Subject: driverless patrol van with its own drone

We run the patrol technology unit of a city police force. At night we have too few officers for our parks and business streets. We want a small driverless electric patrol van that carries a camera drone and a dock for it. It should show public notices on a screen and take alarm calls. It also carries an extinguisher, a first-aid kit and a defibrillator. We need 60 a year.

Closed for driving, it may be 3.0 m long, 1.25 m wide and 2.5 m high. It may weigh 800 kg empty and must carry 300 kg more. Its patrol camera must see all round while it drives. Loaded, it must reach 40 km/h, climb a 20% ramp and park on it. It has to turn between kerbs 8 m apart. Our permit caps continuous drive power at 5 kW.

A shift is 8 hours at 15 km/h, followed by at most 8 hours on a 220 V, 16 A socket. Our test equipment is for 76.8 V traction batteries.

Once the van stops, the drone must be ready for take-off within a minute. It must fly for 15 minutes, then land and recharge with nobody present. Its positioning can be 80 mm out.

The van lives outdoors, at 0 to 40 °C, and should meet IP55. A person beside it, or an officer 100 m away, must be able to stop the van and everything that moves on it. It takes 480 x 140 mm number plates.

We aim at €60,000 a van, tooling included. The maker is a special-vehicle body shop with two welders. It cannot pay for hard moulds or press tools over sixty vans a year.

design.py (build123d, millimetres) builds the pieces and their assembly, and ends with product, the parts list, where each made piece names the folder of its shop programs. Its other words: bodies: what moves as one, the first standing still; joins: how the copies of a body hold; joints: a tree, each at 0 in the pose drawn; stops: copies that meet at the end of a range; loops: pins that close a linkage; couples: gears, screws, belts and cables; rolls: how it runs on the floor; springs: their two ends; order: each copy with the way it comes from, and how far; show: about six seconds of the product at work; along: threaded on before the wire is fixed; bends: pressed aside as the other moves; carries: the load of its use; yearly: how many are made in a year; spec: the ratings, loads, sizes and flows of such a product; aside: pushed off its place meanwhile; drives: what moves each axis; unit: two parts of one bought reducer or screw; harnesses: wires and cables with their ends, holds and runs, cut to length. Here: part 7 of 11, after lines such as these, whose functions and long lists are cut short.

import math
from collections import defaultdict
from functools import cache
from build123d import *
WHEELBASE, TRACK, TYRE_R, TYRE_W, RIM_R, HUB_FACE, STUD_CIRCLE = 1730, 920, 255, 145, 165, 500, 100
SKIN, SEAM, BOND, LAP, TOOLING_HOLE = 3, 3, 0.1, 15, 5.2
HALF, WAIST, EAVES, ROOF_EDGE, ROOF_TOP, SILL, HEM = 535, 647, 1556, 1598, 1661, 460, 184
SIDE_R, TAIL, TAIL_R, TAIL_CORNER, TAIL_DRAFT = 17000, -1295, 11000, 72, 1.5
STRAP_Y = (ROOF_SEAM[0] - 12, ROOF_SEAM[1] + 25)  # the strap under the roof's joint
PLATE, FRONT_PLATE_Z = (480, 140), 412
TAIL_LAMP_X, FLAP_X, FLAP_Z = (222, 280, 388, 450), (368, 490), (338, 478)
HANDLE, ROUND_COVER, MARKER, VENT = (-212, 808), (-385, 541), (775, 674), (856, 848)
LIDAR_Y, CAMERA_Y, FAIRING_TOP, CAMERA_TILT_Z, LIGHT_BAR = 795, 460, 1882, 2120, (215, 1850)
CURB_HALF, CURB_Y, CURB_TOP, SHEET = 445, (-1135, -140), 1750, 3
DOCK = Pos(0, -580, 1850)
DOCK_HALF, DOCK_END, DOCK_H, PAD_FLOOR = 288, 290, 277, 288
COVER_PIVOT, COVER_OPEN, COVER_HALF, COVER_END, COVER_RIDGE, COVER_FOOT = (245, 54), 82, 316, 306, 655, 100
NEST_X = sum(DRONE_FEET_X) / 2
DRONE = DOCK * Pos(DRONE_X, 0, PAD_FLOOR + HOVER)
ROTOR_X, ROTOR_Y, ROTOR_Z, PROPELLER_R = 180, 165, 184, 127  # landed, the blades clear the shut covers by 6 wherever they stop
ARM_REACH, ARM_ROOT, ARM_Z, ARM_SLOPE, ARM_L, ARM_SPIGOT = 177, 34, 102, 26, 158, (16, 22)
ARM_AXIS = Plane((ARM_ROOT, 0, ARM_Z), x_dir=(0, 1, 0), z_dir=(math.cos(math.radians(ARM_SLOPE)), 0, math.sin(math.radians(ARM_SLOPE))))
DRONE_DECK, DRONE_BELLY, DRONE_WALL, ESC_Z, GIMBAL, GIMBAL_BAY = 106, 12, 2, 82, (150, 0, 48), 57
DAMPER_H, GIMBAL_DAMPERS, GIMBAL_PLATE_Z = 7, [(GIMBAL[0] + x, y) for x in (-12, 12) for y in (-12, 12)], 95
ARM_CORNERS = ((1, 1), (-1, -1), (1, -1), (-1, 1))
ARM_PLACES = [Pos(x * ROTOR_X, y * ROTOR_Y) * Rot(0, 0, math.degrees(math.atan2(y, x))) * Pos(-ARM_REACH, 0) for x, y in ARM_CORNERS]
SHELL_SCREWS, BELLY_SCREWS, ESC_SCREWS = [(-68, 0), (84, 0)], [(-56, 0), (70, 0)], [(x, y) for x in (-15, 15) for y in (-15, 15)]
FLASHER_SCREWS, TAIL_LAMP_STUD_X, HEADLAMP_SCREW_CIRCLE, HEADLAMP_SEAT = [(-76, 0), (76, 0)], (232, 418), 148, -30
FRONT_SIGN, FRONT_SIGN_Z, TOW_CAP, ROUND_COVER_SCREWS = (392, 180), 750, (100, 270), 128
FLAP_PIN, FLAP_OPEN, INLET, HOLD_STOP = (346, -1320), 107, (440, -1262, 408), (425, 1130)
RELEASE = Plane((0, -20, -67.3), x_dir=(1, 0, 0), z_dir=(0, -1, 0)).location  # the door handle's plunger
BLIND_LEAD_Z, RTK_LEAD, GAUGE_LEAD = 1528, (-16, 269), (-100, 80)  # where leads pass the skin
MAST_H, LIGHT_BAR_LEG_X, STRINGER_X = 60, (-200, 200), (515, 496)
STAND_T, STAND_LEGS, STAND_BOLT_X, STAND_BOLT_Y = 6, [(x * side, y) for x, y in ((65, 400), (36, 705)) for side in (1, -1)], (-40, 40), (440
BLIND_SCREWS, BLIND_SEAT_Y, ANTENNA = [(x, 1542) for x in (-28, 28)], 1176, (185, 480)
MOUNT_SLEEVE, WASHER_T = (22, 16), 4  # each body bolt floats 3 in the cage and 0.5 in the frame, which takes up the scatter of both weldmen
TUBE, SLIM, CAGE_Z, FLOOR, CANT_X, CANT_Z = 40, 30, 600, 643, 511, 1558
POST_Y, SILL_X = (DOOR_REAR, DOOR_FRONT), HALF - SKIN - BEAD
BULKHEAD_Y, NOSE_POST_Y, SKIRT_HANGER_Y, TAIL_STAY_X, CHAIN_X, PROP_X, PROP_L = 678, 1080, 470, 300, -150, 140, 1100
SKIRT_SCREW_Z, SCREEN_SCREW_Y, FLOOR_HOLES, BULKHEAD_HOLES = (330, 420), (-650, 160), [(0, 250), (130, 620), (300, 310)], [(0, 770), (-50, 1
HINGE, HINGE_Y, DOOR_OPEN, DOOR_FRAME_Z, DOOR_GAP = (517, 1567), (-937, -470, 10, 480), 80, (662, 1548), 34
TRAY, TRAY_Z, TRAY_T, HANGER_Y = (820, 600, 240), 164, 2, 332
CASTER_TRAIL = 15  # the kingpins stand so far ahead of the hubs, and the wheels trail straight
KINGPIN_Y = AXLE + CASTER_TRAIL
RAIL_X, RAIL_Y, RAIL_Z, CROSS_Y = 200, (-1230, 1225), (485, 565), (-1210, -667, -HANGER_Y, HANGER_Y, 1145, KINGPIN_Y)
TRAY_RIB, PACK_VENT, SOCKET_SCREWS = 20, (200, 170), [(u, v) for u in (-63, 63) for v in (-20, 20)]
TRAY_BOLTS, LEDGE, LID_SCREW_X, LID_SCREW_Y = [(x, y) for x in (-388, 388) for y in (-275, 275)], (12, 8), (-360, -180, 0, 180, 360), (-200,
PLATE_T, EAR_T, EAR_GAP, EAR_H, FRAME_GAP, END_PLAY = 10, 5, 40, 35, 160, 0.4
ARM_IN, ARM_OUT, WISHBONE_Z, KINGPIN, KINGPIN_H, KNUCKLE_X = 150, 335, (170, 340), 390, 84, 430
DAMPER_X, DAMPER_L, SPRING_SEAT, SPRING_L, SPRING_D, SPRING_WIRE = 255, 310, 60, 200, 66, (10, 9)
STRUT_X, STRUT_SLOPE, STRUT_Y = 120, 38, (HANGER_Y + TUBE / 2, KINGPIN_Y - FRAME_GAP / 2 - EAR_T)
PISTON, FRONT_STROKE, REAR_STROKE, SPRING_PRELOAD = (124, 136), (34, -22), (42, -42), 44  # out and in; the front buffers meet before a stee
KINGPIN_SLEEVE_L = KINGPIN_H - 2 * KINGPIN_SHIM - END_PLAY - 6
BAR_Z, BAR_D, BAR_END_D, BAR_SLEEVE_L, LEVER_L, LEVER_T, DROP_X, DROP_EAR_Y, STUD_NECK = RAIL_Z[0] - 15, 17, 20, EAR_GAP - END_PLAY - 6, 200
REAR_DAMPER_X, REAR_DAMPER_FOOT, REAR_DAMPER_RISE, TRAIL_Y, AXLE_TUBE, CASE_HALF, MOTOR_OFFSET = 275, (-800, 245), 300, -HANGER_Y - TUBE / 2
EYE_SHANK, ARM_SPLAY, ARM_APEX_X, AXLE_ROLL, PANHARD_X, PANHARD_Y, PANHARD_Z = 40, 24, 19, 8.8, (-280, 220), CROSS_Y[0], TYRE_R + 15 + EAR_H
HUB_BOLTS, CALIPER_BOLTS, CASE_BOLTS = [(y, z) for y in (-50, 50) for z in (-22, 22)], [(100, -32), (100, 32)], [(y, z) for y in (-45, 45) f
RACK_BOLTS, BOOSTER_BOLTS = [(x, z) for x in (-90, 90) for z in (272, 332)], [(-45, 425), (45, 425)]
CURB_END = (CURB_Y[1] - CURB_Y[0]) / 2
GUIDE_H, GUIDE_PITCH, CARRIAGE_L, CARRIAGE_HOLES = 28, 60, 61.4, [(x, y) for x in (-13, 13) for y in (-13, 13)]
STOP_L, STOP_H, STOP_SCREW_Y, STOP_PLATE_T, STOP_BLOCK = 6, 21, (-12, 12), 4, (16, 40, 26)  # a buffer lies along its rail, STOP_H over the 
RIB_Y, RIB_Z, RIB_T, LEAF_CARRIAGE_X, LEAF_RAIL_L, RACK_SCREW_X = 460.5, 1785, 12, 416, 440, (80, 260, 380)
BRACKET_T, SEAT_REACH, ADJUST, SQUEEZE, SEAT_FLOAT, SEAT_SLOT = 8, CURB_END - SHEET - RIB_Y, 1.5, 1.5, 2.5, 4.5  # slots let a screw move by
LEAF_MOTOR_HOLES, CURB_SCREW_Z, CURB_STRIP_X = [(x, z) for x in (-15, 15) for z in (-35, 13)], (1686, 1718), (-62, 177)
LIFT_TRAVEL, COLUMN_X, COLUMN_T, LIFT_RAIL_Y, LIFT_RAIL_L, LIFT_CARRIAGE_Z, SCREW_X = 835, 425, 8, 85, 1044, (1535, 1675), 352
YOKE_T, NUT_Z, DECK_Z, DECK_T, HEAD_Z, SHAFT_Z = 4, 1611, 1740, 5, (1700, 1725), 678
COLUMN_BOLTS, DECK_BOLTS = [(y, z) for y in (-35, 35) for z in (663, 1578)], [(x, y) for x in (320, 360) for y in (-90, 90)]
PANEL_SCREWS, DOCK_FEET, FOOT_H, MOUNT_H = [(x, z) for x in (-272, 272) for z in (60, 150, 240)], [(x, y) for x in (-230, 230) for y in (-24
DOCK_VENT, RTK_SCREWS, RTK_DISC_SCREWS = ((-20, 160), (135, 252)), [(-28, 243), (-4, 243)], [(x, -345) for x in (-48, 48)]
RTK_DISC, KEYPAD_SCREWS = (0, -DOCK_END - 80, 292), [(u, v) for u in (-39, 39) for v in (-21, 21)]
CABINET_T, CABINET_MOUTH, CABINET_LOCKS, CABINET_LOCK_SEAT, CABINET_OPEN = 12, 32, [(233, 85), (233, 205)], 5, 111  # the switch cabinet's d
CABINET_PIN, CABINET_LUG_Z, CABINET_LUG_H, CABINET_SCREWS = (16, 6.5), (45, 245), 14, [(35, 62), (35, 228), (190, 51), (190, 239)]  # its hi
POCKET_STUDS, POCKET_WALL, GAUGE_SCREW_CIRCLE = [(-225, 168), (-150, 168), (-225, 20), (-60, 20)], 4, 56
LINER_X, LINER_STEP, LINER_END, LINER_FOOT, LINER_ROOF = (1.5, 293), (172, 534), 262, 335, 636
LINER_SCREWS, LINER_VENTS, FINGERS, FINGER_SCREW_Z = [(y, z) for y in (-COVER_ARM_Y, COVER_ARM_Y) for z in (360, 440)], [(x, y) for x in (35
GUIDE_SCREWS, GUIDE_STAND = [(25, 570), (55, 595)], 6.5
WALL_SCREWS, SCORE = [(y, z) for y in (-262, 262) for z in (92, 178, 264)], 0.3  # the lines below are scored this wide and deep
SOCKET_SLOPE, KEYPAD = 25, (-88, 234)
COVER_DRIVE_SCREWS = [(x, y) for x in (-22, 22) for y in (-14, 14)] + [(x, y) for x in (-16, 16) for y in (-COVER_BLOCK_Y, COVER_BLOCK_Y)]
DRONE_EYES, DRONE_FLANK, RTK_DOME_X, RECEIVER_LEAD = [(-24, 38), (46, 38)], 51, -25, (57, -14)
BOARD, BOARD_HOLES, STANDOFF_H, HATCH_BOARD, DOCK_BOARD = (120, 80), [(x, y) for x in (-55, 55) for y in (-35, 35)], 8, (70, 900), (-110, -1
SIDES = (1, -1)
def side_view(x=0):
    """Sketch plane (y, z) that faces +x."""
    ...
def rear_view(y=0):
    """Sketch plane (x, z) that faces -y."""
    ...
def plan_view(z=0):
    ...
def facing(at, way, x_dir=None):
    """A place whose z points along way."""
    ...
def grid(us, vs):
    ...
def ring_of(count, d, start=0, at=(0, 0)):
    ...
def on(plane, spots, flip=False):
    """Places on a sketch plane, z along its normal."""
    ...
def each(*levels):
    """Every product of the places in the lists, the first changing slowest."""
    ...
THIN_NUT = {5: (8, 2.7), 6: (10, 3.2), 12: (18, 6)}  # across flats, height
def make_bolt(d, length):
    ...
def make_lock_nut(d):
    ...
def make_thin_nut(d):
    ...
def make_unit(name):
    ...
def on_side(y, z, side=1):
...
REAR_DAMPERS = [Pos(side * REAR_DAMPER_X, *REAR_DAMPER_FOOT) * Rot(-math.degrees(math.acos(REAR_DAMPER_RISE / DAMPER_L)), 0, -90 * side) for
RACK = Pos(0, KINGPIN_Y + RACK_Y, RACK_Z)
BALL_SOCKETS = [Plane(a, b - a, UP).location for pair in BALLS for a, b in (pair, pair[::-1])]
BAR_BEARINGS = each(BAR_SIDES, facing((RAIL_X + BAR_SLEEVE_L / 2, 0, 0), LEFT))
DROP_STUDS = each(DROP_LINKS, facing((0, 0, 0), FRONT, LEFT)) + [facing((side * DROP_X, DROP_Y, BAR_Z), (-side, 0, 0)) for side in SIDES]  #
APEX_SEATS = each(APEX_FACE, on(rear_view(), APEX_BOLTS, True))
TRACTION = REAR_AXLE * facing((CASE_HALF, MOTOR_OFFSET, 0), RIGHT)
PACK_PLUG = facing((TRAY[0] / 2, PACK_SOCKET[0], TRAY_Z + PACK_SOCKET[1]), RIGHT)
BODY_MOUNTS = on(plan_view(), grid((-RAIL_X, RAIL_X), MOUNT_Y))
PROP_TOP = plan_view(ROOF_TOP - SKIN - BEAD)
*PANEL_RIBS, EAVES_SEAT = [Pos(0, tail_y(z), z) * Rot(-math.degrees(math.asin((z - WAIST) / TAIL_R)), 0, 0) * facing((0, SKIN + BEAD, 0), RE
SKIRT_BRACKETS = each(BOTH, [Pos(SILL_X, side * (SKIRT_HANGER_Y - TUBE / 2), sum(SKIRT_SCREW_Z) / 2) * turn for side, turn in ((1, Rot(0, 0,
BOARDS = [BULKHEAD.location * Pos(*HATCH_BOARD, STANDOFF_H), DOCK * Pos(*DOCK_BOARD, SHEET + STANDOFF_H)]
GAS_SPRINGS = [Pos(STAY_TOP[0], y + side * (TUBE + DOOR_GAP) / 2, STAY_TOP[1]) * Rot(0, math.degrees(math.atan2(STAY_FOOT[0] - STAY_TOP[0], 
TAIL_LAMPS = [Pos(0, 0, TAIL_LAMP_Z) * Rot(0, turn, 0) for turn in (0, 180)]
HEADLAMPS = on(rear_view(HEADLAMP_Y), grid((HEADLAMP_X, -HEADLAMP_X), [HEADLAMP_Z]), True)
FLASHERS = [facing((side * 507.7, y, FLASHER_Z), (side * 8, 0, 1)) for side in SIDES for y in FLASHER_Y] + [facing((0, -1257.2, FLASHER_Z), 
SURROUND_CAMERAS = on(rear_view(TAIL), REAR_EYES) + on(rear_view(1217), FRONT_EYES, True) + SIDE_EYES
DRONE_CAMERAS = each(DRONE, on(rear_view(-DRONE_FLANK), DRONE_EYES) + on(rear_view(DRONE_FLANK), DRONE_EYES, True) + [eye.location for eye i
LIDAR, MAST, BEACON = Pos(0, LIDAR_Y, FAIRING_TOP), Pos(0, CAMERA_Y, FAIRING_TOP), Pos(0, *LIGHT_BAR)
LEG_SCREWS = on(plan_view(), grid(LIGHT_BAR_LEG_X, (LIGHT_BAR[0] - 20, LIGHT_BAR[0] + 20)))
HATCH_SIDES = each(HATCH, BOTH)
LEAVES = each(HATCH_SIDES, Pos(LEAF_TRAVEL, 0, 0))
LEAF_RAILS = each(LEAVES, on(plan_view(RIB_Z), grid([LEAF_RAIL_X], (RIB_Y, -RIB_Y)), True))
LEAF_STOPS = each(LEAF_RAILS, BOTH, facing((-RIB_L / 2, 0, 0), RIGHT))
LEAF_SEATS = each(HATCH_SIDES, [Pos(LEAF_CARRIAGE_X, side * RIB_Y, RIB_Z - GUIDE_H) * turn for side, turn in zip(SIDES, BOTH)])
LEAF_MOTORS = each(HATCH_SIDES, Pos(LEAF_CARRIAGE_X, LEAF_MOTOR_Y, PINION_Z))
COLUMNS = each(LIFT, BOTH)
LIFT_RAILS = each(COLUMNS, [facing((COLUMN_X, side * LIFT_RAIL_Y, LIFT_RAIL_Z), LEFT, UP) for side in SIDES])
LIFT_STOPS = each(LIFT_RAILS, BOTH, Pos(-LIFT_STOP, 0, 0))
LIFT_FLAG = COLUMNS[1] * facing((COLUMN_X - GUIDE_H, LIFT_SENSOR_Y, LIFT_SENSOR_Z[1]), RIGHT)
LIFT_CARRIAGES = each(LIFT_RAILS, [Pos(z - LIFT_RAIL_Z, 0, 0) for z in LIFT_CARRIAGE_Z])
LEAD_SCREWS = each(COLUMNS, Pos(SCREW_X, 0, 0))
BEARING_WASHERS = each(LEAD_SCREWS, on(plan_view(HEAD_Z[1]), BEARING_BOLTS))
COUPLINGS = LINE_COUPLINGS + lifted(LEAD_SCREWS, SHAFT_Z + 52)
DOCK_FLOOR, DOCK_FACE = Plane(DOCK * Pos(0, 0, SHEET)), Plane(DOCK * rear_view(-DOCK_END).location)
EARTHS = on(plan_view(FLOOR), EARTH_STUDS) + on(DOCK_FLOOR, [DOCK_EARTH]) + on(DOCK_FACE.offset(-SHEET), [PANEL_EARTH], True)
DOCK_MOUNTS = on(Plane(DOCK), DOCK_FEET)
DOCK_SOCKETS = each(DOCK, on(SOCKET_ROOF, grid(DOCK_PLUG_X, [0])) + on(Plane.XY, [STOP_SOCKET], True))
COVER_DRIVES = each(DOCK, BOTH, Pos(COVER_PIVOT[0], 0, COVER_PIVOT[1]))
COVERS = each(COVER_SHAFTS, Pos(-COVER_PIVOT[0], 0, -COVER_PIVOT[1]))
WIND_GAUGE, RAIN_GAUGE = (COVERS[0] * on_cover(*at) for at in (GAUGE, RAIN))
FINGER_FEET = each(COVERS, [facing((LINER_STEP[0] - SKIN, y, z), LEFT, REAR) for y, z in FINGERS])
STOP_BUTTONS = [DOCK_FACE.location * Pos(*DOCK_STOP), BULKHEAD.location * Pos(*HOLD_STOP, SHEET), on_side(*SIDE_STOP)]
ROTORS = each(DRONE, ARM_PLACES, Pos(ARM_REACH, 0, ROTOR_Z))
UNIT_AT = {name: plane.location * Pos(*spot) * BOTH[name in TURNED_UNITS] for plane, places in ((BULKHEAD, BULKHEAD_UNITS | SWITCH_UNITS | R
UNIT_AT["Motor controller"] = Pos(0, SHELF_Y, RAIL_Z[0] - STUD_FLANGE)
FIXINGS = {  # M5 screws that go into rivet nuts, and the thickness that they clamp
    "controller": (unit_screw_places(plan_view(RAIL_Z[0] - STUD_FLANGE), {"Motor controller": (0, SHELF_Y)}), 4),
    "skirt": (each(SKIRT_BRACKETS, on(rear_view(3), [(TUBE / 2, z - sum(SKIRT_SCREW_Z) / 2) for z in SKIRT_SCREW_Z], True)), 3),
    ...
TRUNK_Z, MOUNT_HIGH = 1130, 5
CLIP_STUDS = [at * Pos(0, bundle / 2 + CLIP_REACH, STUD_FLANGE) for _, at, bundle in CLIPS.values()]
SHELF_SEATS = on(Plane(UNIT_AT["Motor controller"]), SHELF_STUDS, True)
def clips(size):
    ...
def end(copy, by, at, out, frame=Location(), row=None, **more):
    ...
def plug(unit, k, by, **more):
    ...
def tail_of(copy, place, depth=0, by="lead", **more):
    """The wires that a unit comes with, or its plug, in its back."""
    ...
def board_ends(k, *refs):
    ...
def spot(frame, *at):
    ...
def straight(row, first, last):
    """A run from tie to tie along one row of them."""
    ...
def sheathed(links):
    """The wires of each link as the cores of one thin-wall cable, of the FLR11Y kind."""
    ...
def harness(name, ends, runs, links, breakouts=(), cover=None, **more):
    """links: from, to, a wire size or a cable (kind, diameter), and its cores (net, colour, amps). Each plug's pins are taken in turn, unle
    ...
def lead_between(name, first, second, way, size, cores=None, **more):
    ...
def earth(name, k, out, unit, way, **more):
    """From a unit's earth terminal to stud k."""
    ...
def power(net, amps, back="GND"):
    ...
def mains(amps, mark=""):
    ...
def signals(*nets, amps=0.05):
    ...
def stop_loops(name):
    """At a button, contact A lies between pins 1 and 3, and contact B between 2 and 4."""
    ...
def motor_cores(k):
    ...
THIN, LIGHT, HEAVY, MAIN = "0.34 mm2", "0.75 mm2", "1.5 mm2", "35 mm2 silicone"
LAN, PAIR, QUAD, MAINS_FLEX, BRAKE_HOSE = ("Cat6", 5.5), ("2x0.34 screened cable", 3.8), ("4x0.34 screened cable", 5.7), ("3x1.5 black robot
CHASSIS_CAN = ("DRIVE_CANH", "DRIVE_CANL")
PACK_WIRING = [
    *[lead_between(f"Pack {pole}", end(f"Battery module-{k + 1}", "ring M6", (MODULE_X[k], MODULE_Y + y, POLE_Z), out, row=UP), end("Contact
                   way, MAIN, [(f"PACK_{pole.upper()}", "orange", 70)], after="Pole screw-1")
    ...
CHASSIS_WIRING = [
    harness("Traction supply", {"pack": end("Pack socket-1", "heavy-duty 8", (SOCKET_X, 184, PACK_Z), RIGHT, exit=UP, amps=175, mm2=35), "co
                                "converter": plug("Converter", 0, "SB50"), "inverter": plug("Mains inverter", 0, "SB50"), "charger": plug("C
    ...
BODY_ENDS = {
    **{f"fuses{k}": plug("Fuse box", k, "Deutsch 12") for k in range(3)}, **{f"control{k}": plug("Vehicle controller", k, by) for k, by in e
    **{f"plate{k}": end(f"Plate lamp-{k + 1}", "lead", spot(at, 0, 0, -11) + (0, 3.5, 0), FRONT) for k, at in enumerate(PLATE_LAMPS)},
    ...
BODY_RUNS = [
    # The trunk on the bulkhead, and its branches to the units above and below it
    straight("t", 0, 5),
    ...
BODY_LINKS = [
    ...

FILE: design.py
    *[(f"J{3 + k}", f"leaf{k}", THIN, motor_cores(motor)) for k, motor in enumerate("AB")], *[(f"J{5 + k}", f"switch{k}", THIN, signals("+24V_SENSE", "GND", f"IN_{k + 1}")) for k in (0, 1)],
    ("control1", "steering", PAIR, signals(*CHASSIS_CAN)), ("control1", "brakes", PAIR, signals(*CHASSIS_CAN)),
    ("control1", "traction", QUAD, signals(*CHASSIS_CAN, "ENABLE_24V", "GND", amps=1.5)), ("traction", "port", QUAD, signals(*CHASSIS_CAN, "ENABLE_24V", "GND")), ("control1", "pack", QUAD, signals(*CHASSIS_CAN, "CONTACTOR_24V", "GND", amps=1)),
    *[link for k, hand in enumerate(("R", "L")) for link in (("control2", f"headlamp{k}", LIGHT, power(f"HEAD_{hand}", 1.3)), ("control2", f"marker{k}", THIN, power(f"MARKER_{hand}", 0.05)))],
    # One cable feeds the left tail cluster, whose outlets feed the right one, the high stop lamp and the number plate lamps
    ("control3", "lamp1", THIN, signals("TAIL", "STOP_LAMP", "TURN_L", "TURN_R", "REVERSE", amps=0.65) + signals("GND", amps=2.2)), ("lamp1", "lamp0", THIN, signals("TAIL", "STOP_LAMP", "TURN_R", "REVERSE", amps=0.25) + signals("GND", amps=1)),
    ("lamp1", "high_lamp", THIN, power("STOP_LAMP", 0.15)), ("lamp1", "plate1", THIN, power("TAIL", 0.04)), ("plate1", "plate0", THIN, power("TAIL", 0.02)),
    ("control2", "latch", THIN, power("LATCH", 0.5) + signals("LATCHED")),
    *[(a, f"flasher{k}", THIN, power("FLASH", amps)) for a, k, amps in (("control4", 3, 0.75), ("flasher3", 2, 0.5), ("flasher2", 4, 0.25), ("control4", 1, 0.5), ("flasher1", 0, 0.25))],  # in two chains
    *[("computer1" if k < 6 else "computer6", f"eye{k}", PAIR, signals(f"EYE{k}+", f"EYE{k}-")) for k in range(len(SURROUND_CAMERAS))],
    *[(a, b, LAN, None) for a, b in (("computer2", "lidar"), ("computer3", "blind"), ("computer4", "router1"), ("router2", "player1"), ("router3", "camera"), ("router4", "intercom"))],
    ("router5", "dock", ("red Cat6 robot cable", 6), None), ("player2", "video", ("HDMI cable", 5.5), None),
]

DOCK_WIRING = [
    lead_between("Dock mains", end("Mains inverter-1", "M12 power 3", (-20, 85, 22), FRONT, UNIT_AT["Mains inverter"]), end("Mains socket-1", "M23 3", (0, 0, 80), UP, DOCK_SOCKETS[0], drawn="Power plug-1"),
                 [125, "m0", 375, (-250, -330, 668), *straight("m", 1, 3), 280, *straight("m", 4, 6), 345, (-215, -1150, 1400), (-190, -1100, 1440), "hang_mains", 830, (-173, -1010, 1180), "lift_mains", 220], MAINS_FLEX, mains(5)),
    lead_between("Dock inlet", tail_of("Mains socket-1", DOCK_SOCKETS[0], 20), end("Breaker box-1", "ferrule", (70, -237, 220), FRONT, DOCK, pitch=8), [375, spot(DOCK, -60, -160, 240)], HEAVY, mains(5), after="@service panel"),

    lead_between("Dock supply lead", end("Breaker box-1", "ferrule", (70, -237, 150), FRONT, DOCK, pitch=8), end("Dock supply-1", "ferrule", (60, -20, 50), UP, UNIT_AT["Dock supply"], pitch=8), [335], HEAVY, mains(5, "_SWITCHED"), after="@service panel"),
    earth("Dock earth", 2, REAR, end("Breaker box-1", "ferrule", (35, -237, 60), FRONT, DOCK), [115], after="@service panel"),
    earth("Panel earth", 3, RIGHT, end("Breaker box-1", "ferrule", (23, -272, PANEL_EARTH[1]), LEFT, DOCK), [105], after="Data plug-1"),
    lead_between("RTK lead", tail_of("RTK antenna-1", DOCK * Pos(RTK_LEAD[0], -DOCK_END - 18, 292)), plug("Dock computer", 2, "SMA", fitted_in_place=True),
                 [500, spot(DOCK, RTK_LEAD[0], -DOCK_END, RTK_LEAD[1]), spot(DOCK, RTK_LEAD[0], -250, RTK_LEAD[1]), spot(DOCK, 130, -130, 170), spot(DOCK, 163, -60, 50)], ("coax", 1.8), after="@service panel"),
    lead_between("Video link lead", tail_of("RTK antenna-1", DOCK * Pos(RTK_LEAD[0] + 2.2, -DOCK_END - 18, 292)), plug("Dock computer", 3, "SMA", fitted_in_place=True),
                 [545, spot(DOCK, RTK_LEAD[0] + 2, -DOCK_END, RTK_LEAD[1]), spot(DOCK, RTK_LEAD[0] + 2, -250, RTK_LEAD[1]), spot(DOCK, 120, -110, 220), spot(DOCK, 130, 30, 140)], ("coax", 1.8), after="@service panel"),
    lead_between("Dock feed", plug("Dock supply", 1, "ferrule", pitch=9), plug("Dock fuse block", 2, "ferrule", pitch=9), [320, spot(DOCK, -95, -90, 110)], "6 mm2 silicone", power("DOCK_24V", 26), after="@service panel"),
    harness("Dock", {**board_ends(2, "J1", "J2", "J3", "J4", "J5", "J6", "J7", "J8"), "supply": plug("Dock supply", 0, "Mini-Fit 2x1"),
                     "light": plug("Dock fuse block", 0, "Mini-Fit 2x2"), "heavy": plug("Dock fuse block", 1, "Mega-Fit 2x2"), "van": tail_of("Dock socket-2", DOCK_SOCKETS[3], 20), "battery": plug("Dock battery", 0, "XT30"),
                     "cooler": plug("Dock cooler", 0, "Deutsch 6"), **{f"brain{k}": plug("Dock computer", k, by) for k, by in enumerate(("Micro-Fit 2x8", "RJ45"))},
                     "stop": end("Stop base-1", "screw", (0, 0, -40), DOWN, STOP_BUTTONS[0], pitch=4.5), "network": tail_of("Network socket-1", DOCK_SOCKETS[1], 20), "keypad": tail_of("Dock keypad-1", DOCK_FACE.location * Pos(*KEYPAD), 0, "JST GH 5"),
                     "coil": tail_of("Charging coil-1", DOCK * Pos(NEST_X, -30, PAD_FLOOR - SKIN - BOND), 14),
                     **{f"cover{k}": end(f"Cover motor-{k + 1}", "lead", (-140, 0, 28), LEFT, at) for k, at in enumerate(COVER_DRIVES)},
                     "wind": tail_of("Wind gauge-1", WIND_GAUGE, 0, "JST GH 3"), "rain": tail_of("Rain gauge-1", RAIN_GAUGE, 0, "JST GH 3")},
            [[*straight("d", 0, 3), 325, spot(DOCK, 265, *GAUGE_LEAD), spot(DOCK, 298, *GAUGE_LEAD), *straight("g", 0, 1), 200, spot(COVERS[0], 296, 25, 550), "wind"], ["g1", 302, "rain"],
             ["d1", 145, "supply"], ["d0", 240, "heavy"], ["d0", 245, "light"], ["d1", 151, "van"], ["d2", 95, "battery"], ["d1", 200, spot(DOCK, 28, -20, 25), "cooler"], ["d3", 175, "brain0"], ["d2", 105, "brain1"],
             ["d1", 255, "cover0"], ["d2", 265, "cover1"], ["d2", 315, "coil"], ["d0", 325, "stop"], ["d0", 295, "network"], ["d1", 355, "keypad"],
             ["d1", 107, "fan"], ["fan", 130, "J1"], ["fan", 125, "J2"], ["fan", 77, "J3"], ["fan", 68, "J4"], ["fan", 75, "J5"], ["fan", 80, "J6"], ["fan", 130, "J7"], ["fan", 135, "J8"]],
            sheathed([("light", "J1", LIGHT, power("+24V_IN", 3)), ("light", "brain0", LIGHT, power("BRAIN_24V", 1)), ("supply", "battery", LIGHT, power("BACKUP_12V", 4)),
             ("heavy", "cooler", "2.0 mm2", power("COOLER_24V", 12)), ("heavy", "coil", "1.5 mm2", power("COIL_24V", 10)),
             # The stop socket's poles are those of the van's lead: the loops on 1 to 4, the covers' supply out on 5 and 7 and back on 6 and 8
             ("stop", "van", THIN, stop_loops("DOCK")), ("J2", "van", THIN, [("+24V>COVER_FEED", "red", 1.2, "1"), ("VM>COVER_VM", "violet", 1.2, "2"), ("+24V>COVER_FEED", "pink", 1.2, "1"), ("VM>COVER_VM", "blue", 1.2, "2")]),
             *[("brain0", f"cover{k}", "0.14 mm2", signals(f"{hand}_COVER_SHUT", f"{hand}_COVER_OPEN", "GND")) for k, hand in enumerate(("RIGHT", "LEFT"))],
             *[(f"J{3 + k}", f"cover{k}", THIN, motor_cores(motor)) for k, motor in enumerate("AB")], *[(f"J{5 + k}", gauge, ("3x0.14 PUR chain cable", 3.1), signals("+24V_SENSE", "GND", f"IN_{k + 1}")) for k, gauge in enumerate(("wind", "rain"))],
             ("J7", "brain0", THIN, signals("CANH", "CANL", "GND")), ("J8", "cooler", THIN, signals("CANH", "CANL", "GND", "VM")), ("brain0", "keypad", "0.14 mm2", signals("KEY1", "KEY2", "KEY3", "LAMP", "GND")),
             ("brain1", "network", ("slim Cat6", 3.8), None)]), [("fan", spot(DOCK, DOCK_BOARD[0], -110, 80), REAR)], "tape", after="@service panel"),
]

DRONE_WIRING = [
    lead_between("Drone power", end("Drone battery-1", "XT60", (37, 0, 55), RIGHT, DRONE), end("Speed controller-1", "solder", (19, 0, ESC_Z + 1.6), (2, 0, 1), DRONE, pitch=6), [90, spot(DRONE, 68, 0, 75)], "AWG14 silicone", power("VBAT", 20), after="Shell screw-5"),
    lead_between("Drone charging", end("Charge receiver-1", "lead", (*RECEIVER_LEAD, 10), UP, DRONE), end("Speed controller-1", "solder", (19, -9.5, ESC_Z + 1.6), (2, 0, 1), DRONE, pitch=3), [110, spot(DRONE, 58, -14, 66)],
                 "AWG18 silicone", power("VBAT", 12), after="Charge receiver-1"),
    *[lead_between(f"Rotor {k + 1}", end(f"Rotor stator-{k + 1}", "lead", (-14, 0, 3), LEFT, ROTORS[k]), end("Speed controller-1", "solder", (6 * x, 18.5 * y, ESC_Z + 1.6), (0, 2 * y, 1), DRONE, pitch=3),
                   [270, spot(DRONE * ARM_PLACES[k], ARM_REACH - 27, 0, ROTOR_Z - 10), *[spot(DRONE * ARM_PLACES[k] * ARM_AXIS.location, 0, 0, t) for t in (110, 50, 0, -36)]], ("3x0.75 silicone cable", 4.4),
                   [(f"{phase}{k + 1}", "black", 5) for phase in "UVW"], after="Cap screw M3x8-1") for k, (x, y) in enumerate(ARM_CORNERS)],
    harness("Drone", {"main": end("Flight controller-1", "JST SH 12", (38, 10, 29), RIGHT, DRONE), "vision": end("Flight controller-1", "JST SH 20", (38, -11, 29), RIGHT, DRONE),
                      "ahead": end("Flight controller-1", "JST SH 8", (38, 0, 22), RIGHT, DRONE), "receiver": end("Flight controller-1", "U.FL", (38, 20, 29), RIGHT, DRONE, UP, exit=FRONT),
                      "speed": end("Speed controller-1", "JST SH 10", (0, 0, ESC_Z + 1.6), UP, DRONE, FRONT), "gimbal": end("Gimbal mount-1", "JST SH 6", (*GIMBAL[:2], GIMBAL_PLATE_Z + 5), UP, DRONE, FRONT),
                      "aerial": tail_of("Drone antenna-1", DRONE * Pos(RTK_DOME_X, 0, DRONE_DECK + 27)), **{f"look{k}": tail_of(f"Drone eye-{k + 1}", at, 5) for k, at in enumerate(DRONE_CAMERAS)}},
            [["main", 32, "low", 76, "high", 48, "speed"], ["vision", 45, "low"], ["receiver", 38, "low"], ["ahead", 46, "low"], ["high", 70, "aerial"], ["low", 155, spot(DRONE, 78, 14, 108), spot(DRONE, 125, 0, 116), "gimbal"],
             ["low", 140, spot(DRONE, 38, -41, 52), "look0"], ["low", 70, "look1"], ["low", 115, spot(DRONE, 38, 41, 52), "look2"], ["low", 40, "look3"],
             *[["low", long, spot(DRONE, 76, 20 * side, 108), spot(DRONE, 140, 20 * side, 115), f"look{k}"] for k, side, long in ((4, -1, 185), (5, 1, 170))]],
            [("main", "speed", ("8x0.08 silicone cable", 3.1), 2 * power("VBAT", 0.65) + signals("M1", "M2", "M3", "M4")), ("speed", "gimbal", ("2x0.08 silicone cable", 2), power("VBAT", 0.9)),
             ("main", "gimbal", ("4x0.08 silicone cable", 2.4), signals("TX+", "TX-", "RX+", "RX-")),
             ("receiver", "aerial", ("50 ohm coax", 0.8), None), *[("vision" if k < 4 else "ahead", f"look{k}", ("4x0.035 twisted pair cable", 1.3), power("EYE_3V3", 0.1) + signals(f"LOOK{k}+", f"LOOK{k}-")) for k in range(6)]],
            [("low", spot(DRONE, 62, 14, 48), UP), ("high", spot(DRONE, 30, 8, 108), LEFT)], after="Shell screw-5"),
]
HARNESSES = [*PACK_WIRING, *CHASSIS_WIRING, harness("Body", BODY_ENDS, BODY_RUNS, sheathed(BODY_LINKS), [("board", (HATCH_BOARD[0], 600, 1010), DOWN), ("side", (-470, 500, TRUNK_Z), REAR), ("under", (*FLOOR_HOLES[1], 600), DOWN)], "tape", after="Defibrillator-1"), *DOCK_WIRING, *DRONE_WIRING]


# Standard parts that serve in several places, in the order of their copies
M10_NUTS = [
    *lifted(INNER_PIVOTS, -FRAME_GAP / 2 - EAR_T, True),  # 1 to 4: long pivot nuts
    *lifted(OUTER_PIVOTS, -EAR_GAP / 2 - PLATE_T, True),  # 5 to 8: short pivot nuts
    *lifted(KINGPINS, -KINGPIN_H / 2 - PLATE_T - WASHER_T, True),  # 9 to 10: kingpin nuts
    *lifted(eyes(FRONT_DAMPERS + REAR_DAMPERS, DAMPER_L) + eyes(FRONT_DAMPERS + REAR_DAMPERS, 0), -EAR_GAP / 2 - EAR_T, True),  # 11 to 18: damper nuts
    *lifted(BALL_SOCKETS, 20 + PLATE_T),  # 19 to 22: ball stud nuts
    *lifted(eyes(LINK_EYES, 0), -EAR_GAP / 2 - EAR_T, True),  # 23 to 25: link nuts
    *lifted(BODY_MOUNTS, RAIL_Z[0], True),  # 26 to 33: body nuts
    *lifted(LEAD_SCREWS, HEAD_Z[1]),  # 34 to 35: lead screw lock nuts
    *lifted(DROP_STUDS[:2], STUD_NECK + EAR_T), *lifted(DROP_STUDS[2:], STUD_NECK + LEVER_T),  # 36 to 39: drop link nuts
]
M8_NUTS = [
    *each(GAS_SPRINGS, facing((0, 3.1, 0), FRONT)),  # 1 to 2: stay top nuts
    *each(GAS_SPRINGS, facing((0, -3.1, STAY_L), REAR)),  # 3 to 4: stay foot nuts
    LIFT_FLAG * Pos(0, 0, -YOKE_T) * OVER,  # 5: flag nut
    *lifted(DOCK_MOUNTS, -SHEET, True),  # 6 to 9: dock foot nuts
    *lifted(DOCK_MOUNTS, SHEET - FOOT_H),  # 10 to 13: isolator nuts
]
M8X16_BOLTS = [
    *lifted(DOCK_MOUNTS, -FOOT_H - MOUNT_H - DECK_T, True),  # 1 to 4: isolator lower bolts
    *lifted(DOCK_MOUNTS, SHEET),  # 5 to 8: dock foot bolts
]
M4X12_BUTTONS = [
    *each(LEAF_STOPS, on(plan_view(-STOP_PLATE_T), grid(STOP_SCREW_Y, [-RIB_T / 2]), True)),  # 1 to 16: stop plate screws
    *on(side_view(HALF + BOND + SKIN), ring_of(4, ROUND_COVER_SCREWS, 45, ROUND_COVER)),  # 17 to 20: round cover screws
    *each(LEAF_SEATS, on(plan_view(-BRACKET_T), CARRIAGE_HOLES, True)),  # 21 to 36: leaf carriage screws
]
M4X8_BUTTONS = [
    *each(LEAF_MOTORS, on(rear_view(SHEET), LEAF_MOTOR_HOLES, True)),  # 1 to 8: leaf motor screws
    *on(Plane(PACK_PLUG).offset(-TRAY_T), SOCKET_SCREWS, True),  # 9 to 12: pack socket screws
    *each(DOCK, BOTH, on(side_view(DOCK_HALF), WALL_SCREWS)),  # 13 to 24: dock wall screws
    *each(LIFT_CARRIAGES, on(plan_view(GUIDE_H + YOKE_T), CARRIAGE_HOLES)),  # 25 to 56: yoke screws
]
M6X16_BOLTS = [
    *on(plan_view(TRAY_Z - 7), TRAY_BOLTS, True),  # 1 to 4: tray bolts
    *on(Plane(MAST).offset(MAST_H - 8), ring_of(4, 120, 45), True),  # 5 to 8: camera screws
    *lifted(LEG_SCREWS, LIGHT_BAR[1] - 76 - SHEET, True),  # 9 to 12: light bar bolts
    *lifted(BEARING_WASHERS, 2),  # 13 to 16: bearing bolts
]
STAY_BOLTS = [
    *each(GAS_SPRINGS, facing((0, -DOOR_GAP / 2 - TUBE, 0), REAR)),  # 1 to 2: stay top bolts
    *each(GAS_SPRINGS, facing((0, DOOR_GAP / 2 + TUBE, STAY_L), FRONT)),  # 3 to 4: stay foot bolts
]
M3X8_SCREWS = [
    *each(ROTORS, on(plan_view(-4), grid([0], (-8, 8)), True)),  # 1 to 8: rotor motor screws
    *each(BOARDS, on(plan_view(1.6), BOARD_HOLES)),  # 9 to 16: board screws
    *on(Plane(DOCK_FACE.location * Pos(*KEYPAD, 2)), KEYPAD_SCREWS),  # 17 to 20: keypad screws
    *each([WIND_GAUGE, RAIN_GAUGE], on(plan_view(-SKIN - 1.5 * BOND), ring_of(3, GAUGE_SCREW_CIRCLE, 180), True)),  # 21 to 26: gauge screws
    *each(COVERS, on(side_view(LINER_X[1] - SKIN), LINER_SCREWS, True)),  # 27 to 34: liner screws
]
BEVEL_SHAFTS = [
    *lifted(LEAD_SCREWS, SHAFT_Z),  # 1 to 2: bevel outputs
    *each(lifted(LEAD_SCREWS, SHAFT_Z), UPRIGHT),  # 3 to 4: bevel inputs
]
TAIL_STAYS = [
    *[Pos(side * TAIL_STAY_X, TAIL_STAY_Y, (CAGE_Z + REAR_PAD_Z - TUBE / 2) / 2) * UPRIGHT for side in SIDES],  # 1 to 2: tail stays
    *[Pos(side * TAIL_STAY_X, (SILL_Y[0] + TAIL_STAY_Y - TUBE / 2) / 2, CAGE_Z + TUBE / 2) * ALONG_Y for side in SIDES],  # 3 to 4: tail beams
]
AXLE_BOLTS = [
    *each(WHEELS[2:], on(side_view(CASE_HALF + PLATE_T), CASE_BOLTS)),  # 1 to 8: transaxle bolts
    *lifted(APEX_SEATS, WASHER_T),  # 9 to 12: apex bolts
]
HEAVY_WASHERS = [
    *lifted(BODY_MOUNTS, FLOOR),  # 1 to 8: body washers
    *lifted(KINGPINS, -KINGPIN_H / 2 - PLATE_T, True) + APEX_SEATS,  # 9 to 14: kingpin and apex washers
]
LONG_BEADS = [
    *PANEL_RIBS, facing((0, TAIL_STAY_Y - 1.5 * TUBE, REAR_PAD_Z), REAR), EAVES_SEAT,  # 1 to 5: rear panel, rear bumper, eaves band
    *each(on(PROP_TOP, grid((PROP_X, -PROP_X), [STRAP_Y[0] - 380])), ALONG_Y),  # 6 to 7: roof cap
]
SHORT_BEADS = [
    *each(SKIRT_BRACKETS, facing((0, 15, 0), LEFT)),  # 1 to 4: skirt beads
    *each(BOTH, on(side_view(SILL_X), grid((SKIRT_HANGER_Y, -SKIRT_HANGER_Y), [(SILL + CAGE_Z) / 2]))),  # 5 to 8: hanger beads
    *on(PROP_TOP, grid((PROP_X, -PROP_X), [STRAP_Y[1] + 58, STRAP_Y[1] + 170])),  # 9 to 12: brow
    *[facing((x, BAND_FORMER_Y, ROOF_EDGE + 3.5), FRONT) * ALONG_Y for x in (-57, 57)],  # 13 to 14: sensor band
    *[facing((x, NOSE_STAY_Y + 1.5 * TUBE, FRONT_PLATE_Z + z), FRONT) * ALONG_Y for x, z in ((0, 10.5), (-55.5, -10.5), (55.5, -10.5))],  # 15 to 17: the front bumper's middle
    *[Pos(x, bumper_former_y(abs(x)), BUMPER_FORMER_Z + 3) * Rot(0, 0, -math.degrees(math.atan(side / 18))) * facing((0, 0, 0), FRONT) * ALONG_Y for side, x in ((-1, -215), (0, 0), (1, 215))],  # 18 to 20: its top
]
M6_NUTS = [
    *lifted(CLIP_STUDS, CLIP_T),  # 1 to 29: clip nuts
    *lifted(SHELF_SEATS, SHEET),  # 30 to 33: shelf nuts
    *lifted(LEG_SCREWS, ROOF_TOP - SKIN - SHEET, True),  # 34 to 37: leg nuts
    *each(COLUMNS, on(plan_view(DECK_Z - YOKE_T), DECK_BOLTS, True)),  # 38 to 45: platform nuts
    on_side(*HANDLE) * RELEASE,  # 46: release rod nut
]
M5_NUTS = [
    *lifted(EARTHS, THIN_NUT[5][1] + 1),  # 1 to 4: earth lug nuts
    *lifted(ROTORS, 31),  # 5 to 8: propeller nuts
    *on(DOCK_FACE.offset(-SHEET - 3), POCKET_STUDS, True),  # 9 to 12: socket pocket nuts
]
M4_NUTS = [
    Pos(*FLAP_PIN, FLAP_Z[0] - 9) * OVER,  # 1: flap nut
    *on(side_view(HALF - SKIN), ring_of(4, ROUND_COVER_SCREWS, 45, ROUND_COVER), True),  # 2 to 5: service port nuts
    *each(TAIL_LAMPS, on(rear_view(TAIL + SKIN + 0.05), grid(TAIL_LAMP_STUD_X, [0]), True)),  # 6 to 9: tail lamp nuts
]
DAMPER_BOLTS = [
    *lifted(eyes(FRONT_DAMPERS + REAR_DAMPERS, DAMPER_L) + eyes(FRONT_DAMPERS + REAR_DAMPERS, 0), EAR_GAP / 2 + EAR_T),  # 1 to 8: damper bolts
    *lifted(eyes(LINK_EYES, 0), EAR_GAP / 2 + EAR_T),  # 9 to 11: link bolts
]
CORNER_BOLTS = [
    *each(WHEELS, on(side_view(KNUCKLE_X), HUB_BOLTS, True)),  # 1 to 16: hub bolts
    *each(WHEELS, on(side_view(KNUCKLE_X), CALIPER_BOLTS, True)),  # 17 to 24: caliper bolts
]
SUBFRAME_BOLTS = [
    *on(rear_view(KINGPIN_Y - FRAME_GAP / 2), RACK_BOLTS, True),  # 1 to 4: rack bolts
    *on(rear_view(KINGPIN_Y + FRAME_GAP / 2), BOOSTER_BOLTS),  # 5 to 6: brake unit bolts
]
M4X16_SCREWS = [
    *each(LEAF_RAILS, [Pos(x, 0, 9.7) for x in rail_holes(LEAF_RAIL_L)]),  # 1 to 32: leaf rail screws
    *each(LIFT_RAILS, [Pos(x, 0, 9.7) for x in rail_holes(LIFT_RAIL_L)]),  # 33 to 104: lift rail screws
    *on(Plane(LIDAR).offset(-SKIN - STAND_T), ring_of(3, 70, 90), True),  # 105 to 107: lidar screws
]
M5X20_SCREWS = [
    *each(LEAVES, on(rear_view(RIB_Y - 30), grid(RACK_SCREW_X, [RIB_Z + RIB_T / 2]))),  # 1 to 6: rack screws
    *on(Plane(MAST).offset(-SKIN - STAND_T), ring_of(3, 62, 90), True),  # 7 to 9: mast screws
    *on(rear_view(BLIND_SEAT_Y - 10), BLIND_SCREWS),  # 10 to 11: lidar lug screws
    *each(LIFT_STOPS, on(plan_view(-COLUMN_T), grid([0], STOP_SCREW_Y), True)),  # 12 to 27: stop block screws
]
M8X20_SCREWS = [
    *each(COLUMNS, on(side_view(COLUMN_X), COLUMN_BOLTS, True)),  # 1 to 8: column screws
    LIFT_FLAG,  # 9: flag screw
    *SUBFRAME_BOLTS,  # 10 to 15: subframe bolts
    *each(COLUMNS, on(side_view(COLUMN_X + COLUMN_T), HEAD_SCREWS)),  # 16 to 19: head block screws
    *on(Plane(TRACTION).offset(8), ring_of(4, 150, 45)),  # 20 to 23: traction motor screws
]

M6X20_BUTTONS = [
    *each(COLUMNS, on(plan_view(DECK_Z + DECK_T), DECK_BOLTS)),  # 1 to 8: platform bolts
    *on(plan_view(ROOF_EDGE - 12), grid(STAND_BOLT_X, STAND_BOLT_Y), True),  # 9 to 12: sensor stand bolts
    *lifted(LEG_SCREWS, ROOF_TOP + SHEET),  # 13 to 16: leg bolts
]
M5X12_BUTTONS = [
    *on(plan_view(TRAY_Z + TRAY[2] + 2 * TRAY_T), LID_HOLES),  # 1 to 16: lid screws
    *FIXINGS["hinge"][0],  # 17 to 24: hinge screws
    *FIXINGS["dock panel"][0],  # 25 to 36: dock panel screws
    *each(COVER_DRIVES, on(plan_view(-COVER_PIVOT[1]), COVER_DRIVE_SCREWS, True)),  # 37 to 52: cover drive screws
    *each(HATCH_SIDES, on(rear_view(-CURB_END), grid((-LEAF_CARRIAGE_X, *CURB_STRIP_X, LEAF_CARRIAGE_X), CURB_SCREW_Z))),  # 53 to 68: curb screws
    *FIXINGS["unit"][0] + FIXINGS["switch"][0],  # 69 to 90: unit screws
    *FIXINGS["controller"][0],  # 91 to 92: controller screws
    *FIXINGS["pack unit"][0],  # 93 to 96: pack unit screws
    *FIXINGS["skirt"][0],  # 97 to 104: skirt screws
    *FIXINGS["latch"][0],  # 105 to 106: latch screws
    *FIXINGS["dock unit"][0] + FIXINGS["dock fuses"][0],  # 107 to 116: dock unit screws
    *FIXINGS["receiver and reservoir"][0] + FIXINGS["stop panel"][0] + FIXINGS["lift guard"][0],  # 117 to 126: stop circuit and reservoir screws
    *FIXINGS["pad"][0],  # 127 to 130: landing pad screws
    *on(DOCK_FACE, CABINET_SCREWS),  # 131 to 134: cabinet screws
    *FIXINGS["module"][0],  # 135 to 150: battery module screws
]
TAPPING_SCREWS = [
    *each(DRONE, on(plan_view(DRONE_DECK + 2), SHELL_SCREWS) + on(plan_view(DRONE_BELLY - 2), BELLY_SCREWS, True)),  # 1 to 4: the drone's shell screws
    *each(DRONE, on(plan_view(ESC_Z + 1.6), ESC_SCREWS)),  # 5 to 8: speed controller screws
    *each(FINGER_FEET, on(plan_view(-SKIN), grid([0], FINGER_SCREW_Z), True)),  # 9 to 16: finger screws
    *[COVERS[1] * at for end in SIDES for at in on(Plane(liner_end(end)), GUIDE_SCREWS, end > 0)],  # 17 to 20: guide screws
    *each(FLASHERS, on(plan_view(4), FLASHER_SCREWS)),  # 21 to 30: flasher screws
    *each(HEADLAMPS, on(plan_view(HEADLAMP_SEAT - 3), ring_of(4, HEADLAMP_SCREW_CIRCLE, 45), True)),  # 31 to 38: headlamp screws
]
M5X16_BUTTONS = [
    *on(DOCK_FACE.offset(CABINET_LOCK_SEAT), CABINET_LOCKS),  # 1 to 2: cabinet door screws
    *each(DOCK, on(plan_view(RTK_DISC[2] - 6), RTK_DISC_SCREWS, True)),  # 3 to 4: RTK antenna screws
    *FIXINGS["aerial"][0],  # 5 to 6: RTK screws
    *FIXINGS["lift drive"][0],  # 7 to 18: lift drive screws
    *each(LEAD_SCREWS, on(plan_view(NUT_Z + YOKE_T), NUT_SCREWS)),  # 19 to 26: lead nut screws
]
WELD_STUDS = [
    *CLIP_STUDS,  # 1 to 29: clip studs
    *SHELF_SEATS,  # 30 to 33: shelf studs
]
RUBBER_STOPS = [
    *each(LEAF_STOPS, Pos(0, STOP_H)),  # 1 to 8: leaf stops
    *each(LIFT_STOPS, facing((STOP_BLOCK[0] / 2, 0, STOP_H), RIGHT)),  # 9 to 16: lift stops
]
DRIVE_PINS = [
    *each(COUPLINGS, [facing((0, 0, side * 11), FRONT) for side in SIDES]),  # 1 to 12: coupling pins
    *each(LEAF_MOTORS, facing((0, 9, 0), LEFT)),  # 13 to 14: pinion pins
]

if __name__ == "__main__":
    assembly = Compound(children=[
        # Frame
        *[at * make_frame_rail() for at in [Pos(side * RAIL_X, sum(RAIL_Y) / 2, sum(RAIL_Z) / 2) * ALONG_Y for side in SIDES]],  # Frame rail
        *[at * make_crossmember() for at in [Pos(0, y, sum(RAIL_Z) / 2) for y in CROSS_Y]],  # Crossmember
        *[at * make_rail_sleeve() for at in lifted(BODY_MOUNTS, RAIL_Z[0])],  # Rail sleeve
        *[at * make_battery_hanger() for at in each(on(plan_view((RAIL_Z[0] + TRAY_Z - 5) / 2), grid((RAIL_X, -RAIL_X), (HANGER_Y, -HANGER_Y))), UPRIGHT)],  # Battery hanger
        *[at * make_battery_runner() for at in each(BOTH, Pos(0, -RUNNER_Y, TRAY_Z - 5))],  # Battery runner
        *[at * make_subframe_plate() for at in each(CORNERS, Pos(0, (FRAME_GAP + EAR_T) / 2, 0))],  # Subframe plate
        *[at * make_subframe_web() for at in each(CORNERS, Pos(STRUT_X, 0, 0))],  # Subframe web
        *[at * make_subframe_strut() for at in STRUTS],  # Subframe strut
        Pos(0, RAIL_Y[1] + TUBE / 2, sum(RAIL_Z) / 2) * make_crash_beam(),  # Crash beam-1
        Pos(0, -HANGER_Y, TYRE_R) * make_pivot_beam(),  # Pivot beam-1
        *[at * make_panhard_bracket() for at in [Pos(0, PANHARD_Y + side * (EAR_GAP + EAR_T) / 2, 0) for side in SIDES]],  # Panhard bracket
        *[at * make_outrigger() for at in [Pos(side * (RAIL_X + TUBE / 2 + 45), REAR_DAMPER_TOP[0] + EAR_H + TUBE / 2, sum(RAIL_Z) / 2) for side in SIDES]],  # Outrigger
        *[at * make_ear() for at in ears(eyes(REAR_DAMPERS, DAMPER_L) + eyes(LINK_EYES[:2], 0) + eyes(FRONT_DAMPERS + REAR_DAMPERS, 0), (*[FRONT] * 3, *[DOWN] * 3, REAR, REAR)) + lifted(DROP_STUDS[:2], STUD_NECK + EAR_T / 2)],  # Ear
        *[at * make_spring_tower() for at in each(CORNERS, [Pos(0, side * (EAR_GAP + EAR_T) / 2) for side in SIDES])],  # Spring tower
        UNIT_AT["Motor controller"] * make_controller_shelf(),  # Controller shelf-1
        UNIT_AT["Motor controller"] * make_unit("Motor controller"),  # Motor controller-1
        *[at * make_weld_stud() for at in WELD_STUDS],  # Weld stud
        *[at * make_p_clip(7) for at in clips(7).values()],  # Hose clip
        *[at * make_p_clip(10) for at in clips(10).values()],  # Cable clip
        *[at * make_p_clip(20) for at in clips(20).values()],  # Phase clip
        *[at * make_p_clip(27) for at in clips(27).values()],  # Traction clip
        *[at * make_lock_nut(6) for at in M6_NUTS],  # Lock nut M6
        # Front suspension and steering
        *[at * make_lower_wishbone() for at in lifted(CORNERS, WISHBONE_Z[0])],  # Lower wishbone
        *[at * make_upper_wishbone() for at in lifted(CORNERS, WISHBONE_Z[1])],  # Upper wishbone
        *[at * make_long_sleeve() for at in lifted(INNER_PIVOTS, 3 - (FRAME_GAP - END_PLAY) / 2)],  # Long sleeve
        *[at * make_short_sleeve() for at in lifted(OUTER_PIVOTS, 3 - (EAR_GAP - END_PLAY) / 2) + BAR_BEARINGS],  # Short sleeve
        *[at * make_kingpin_sleeve() for at in lifted(KINGPINS, -KINGPIN_SLEEVE_L / 2)],  # Kingpin sleeve
        *[at * make_upright_cheek() for at in each(CORNERS, [Pos(0, side * (EAR_GAP + PLATE_T) / 2, TYRE_R) for side in SIDES])],  # Upright cheek
        *[at * make_pivot_bush() for at in [at for pivots, gap in ((INNER_PIVOTS, FRAME_GAP - END_PLAY), (OUTER_PIVOTS, EAR_GAP - END_PLAY)) for at in lifted(each(pivots, ENDS), 3 - gap / 2)]],  # Pivot bush
        *[at * make_kingpin_bush() for at in lifted(each(KINGPINS, ENDS), -KINGPIN_SLEEVE_L / 2)],  # Kingpin bush
        *[at * make_grease_nipple() for at in each(KINGPINS, facing((-EAR_GAP / 2, 0, 0), LEFT))],  # Grease nipple
        *[at * make_long_pivot() for at in lifted(INNER_PIVOTS, -FRAME_GAP / 2)],  # Long pivot
        *[at * make_short_pivot() for at in lifted(OUTER_PIVOTS, -EAR_GAP / 2)],  # Short pivot
        *[at * make_kingpin() for at in KINGPINS],  # Kingpin
        *[at * make_bolt(10, 190) for at in lifted(INNER_PIVOTS, FRAME_GAP / 2 + EAR_T)],  # Long pivot bolt
        *[at * make_lock_nut(10) for at in M10_NUTS],  # Lock nut M10
        *[at * make_bolt(10, 80) for at in lifted(OUTER_PIVOTS, EAR_GAP / 2 + PLATE_T)],  # Short pivot bolt
        *[at * make_kingpin_shim() for at in lifted(each(KINGPINS, ENDS), -KINGPIN_H / 2)],  # Kingpin shim
        *[at * make_hub_plate() for at in WHEELS],  # Hub plate
        *[at * make_knuckle_lug() for at in each(Pos(0, 0, TYRE_R - RACK_Z), WHEELS[:2], Pos(KINGPIN, CASTER_TRAIL, 0))],  # Knuckle lug
        *[at * make_steering_arm() for at in each(Pos(0, 0, RACK_Z - TYRE_R), WHEELS[:2], Pos(KINGPIN, CASTER_TRAIL, 0))],  # Steering arm
        *[at * make_damper_body(FRONT_STROKE, damper_eye) for at in FRONT_DAMPERS],  # Front damper
        *[at * make_damper_rod(damper_eye) for at in FRONT_DAMPERS],  # Front damper rod
        *[at * make_spring_collar() for at in lifted(FRONT_DAMPERS, SPRING_SEAT + SPRING_L)],  # Front spring collar
        *[at * make_front_spring() for at in lifted(FRONT_DAMPERS, SPRING_SEAT)],  # Front spring
        *[at * make_damper_body(REAR_STROKE, ball_eye) for at in REAR_DAMPERS],  # Rear damper
        *[at * make_damper_rod(ball_eye) for at in REAR_DAMPERS],  # Rear damper rod
        *[at * make_eye_ball() for at in lifted(REAR_DAMPERS, DAMPER_L) + REAR_DAMPERS],  # Rear damper ball
        *[at * make_spring_collar() for at in lifted(REAR_DAMPERS, SPRING_SEAT + SPRING_L)],  # Rear spring collar
        *[at * make_rear_spring() for at in lifted(REAR_DAMPERS, SPRING_SEAT)],  # Rear spring
        *[at * make_bolt(10, 65) for at in DAMPER_BOLTS],  # Damper bolt
        RACK * make_rack_housing(),  # Rack housing-1
        RACK * make_rack_bar(),  # Rack bar-1
        RACK * Pos(-30, -21) * make_steering_pinion(),  # Steering pinion-1
        *[at * make_ball_stud() for at in BALL_SOCKETS[::2]],  # Ball stud
        *[at * make_ball_stud() for at in BALL_SOCKETS[1::2]],  # Outer ball stud
        *[at * make_ball_socket() for at in BALL_SOCKETS[::2]],  # Ball socket
        *[at * make_ball_socket() for at in BALL_SOCKETS[1::2]],  # Outer ball socket
        *[at * make_tie_rod() for at in each(BALL_SOCKETS[::2], Pos(TIE_ROD_L / 2, 0, -4))],  # Tie rod
        *[at * make_thin_nut(12) for at in each(BALL_SOCKETS[::2], facing((30, 0, -4), RIGHT))],  # Tie rod nut
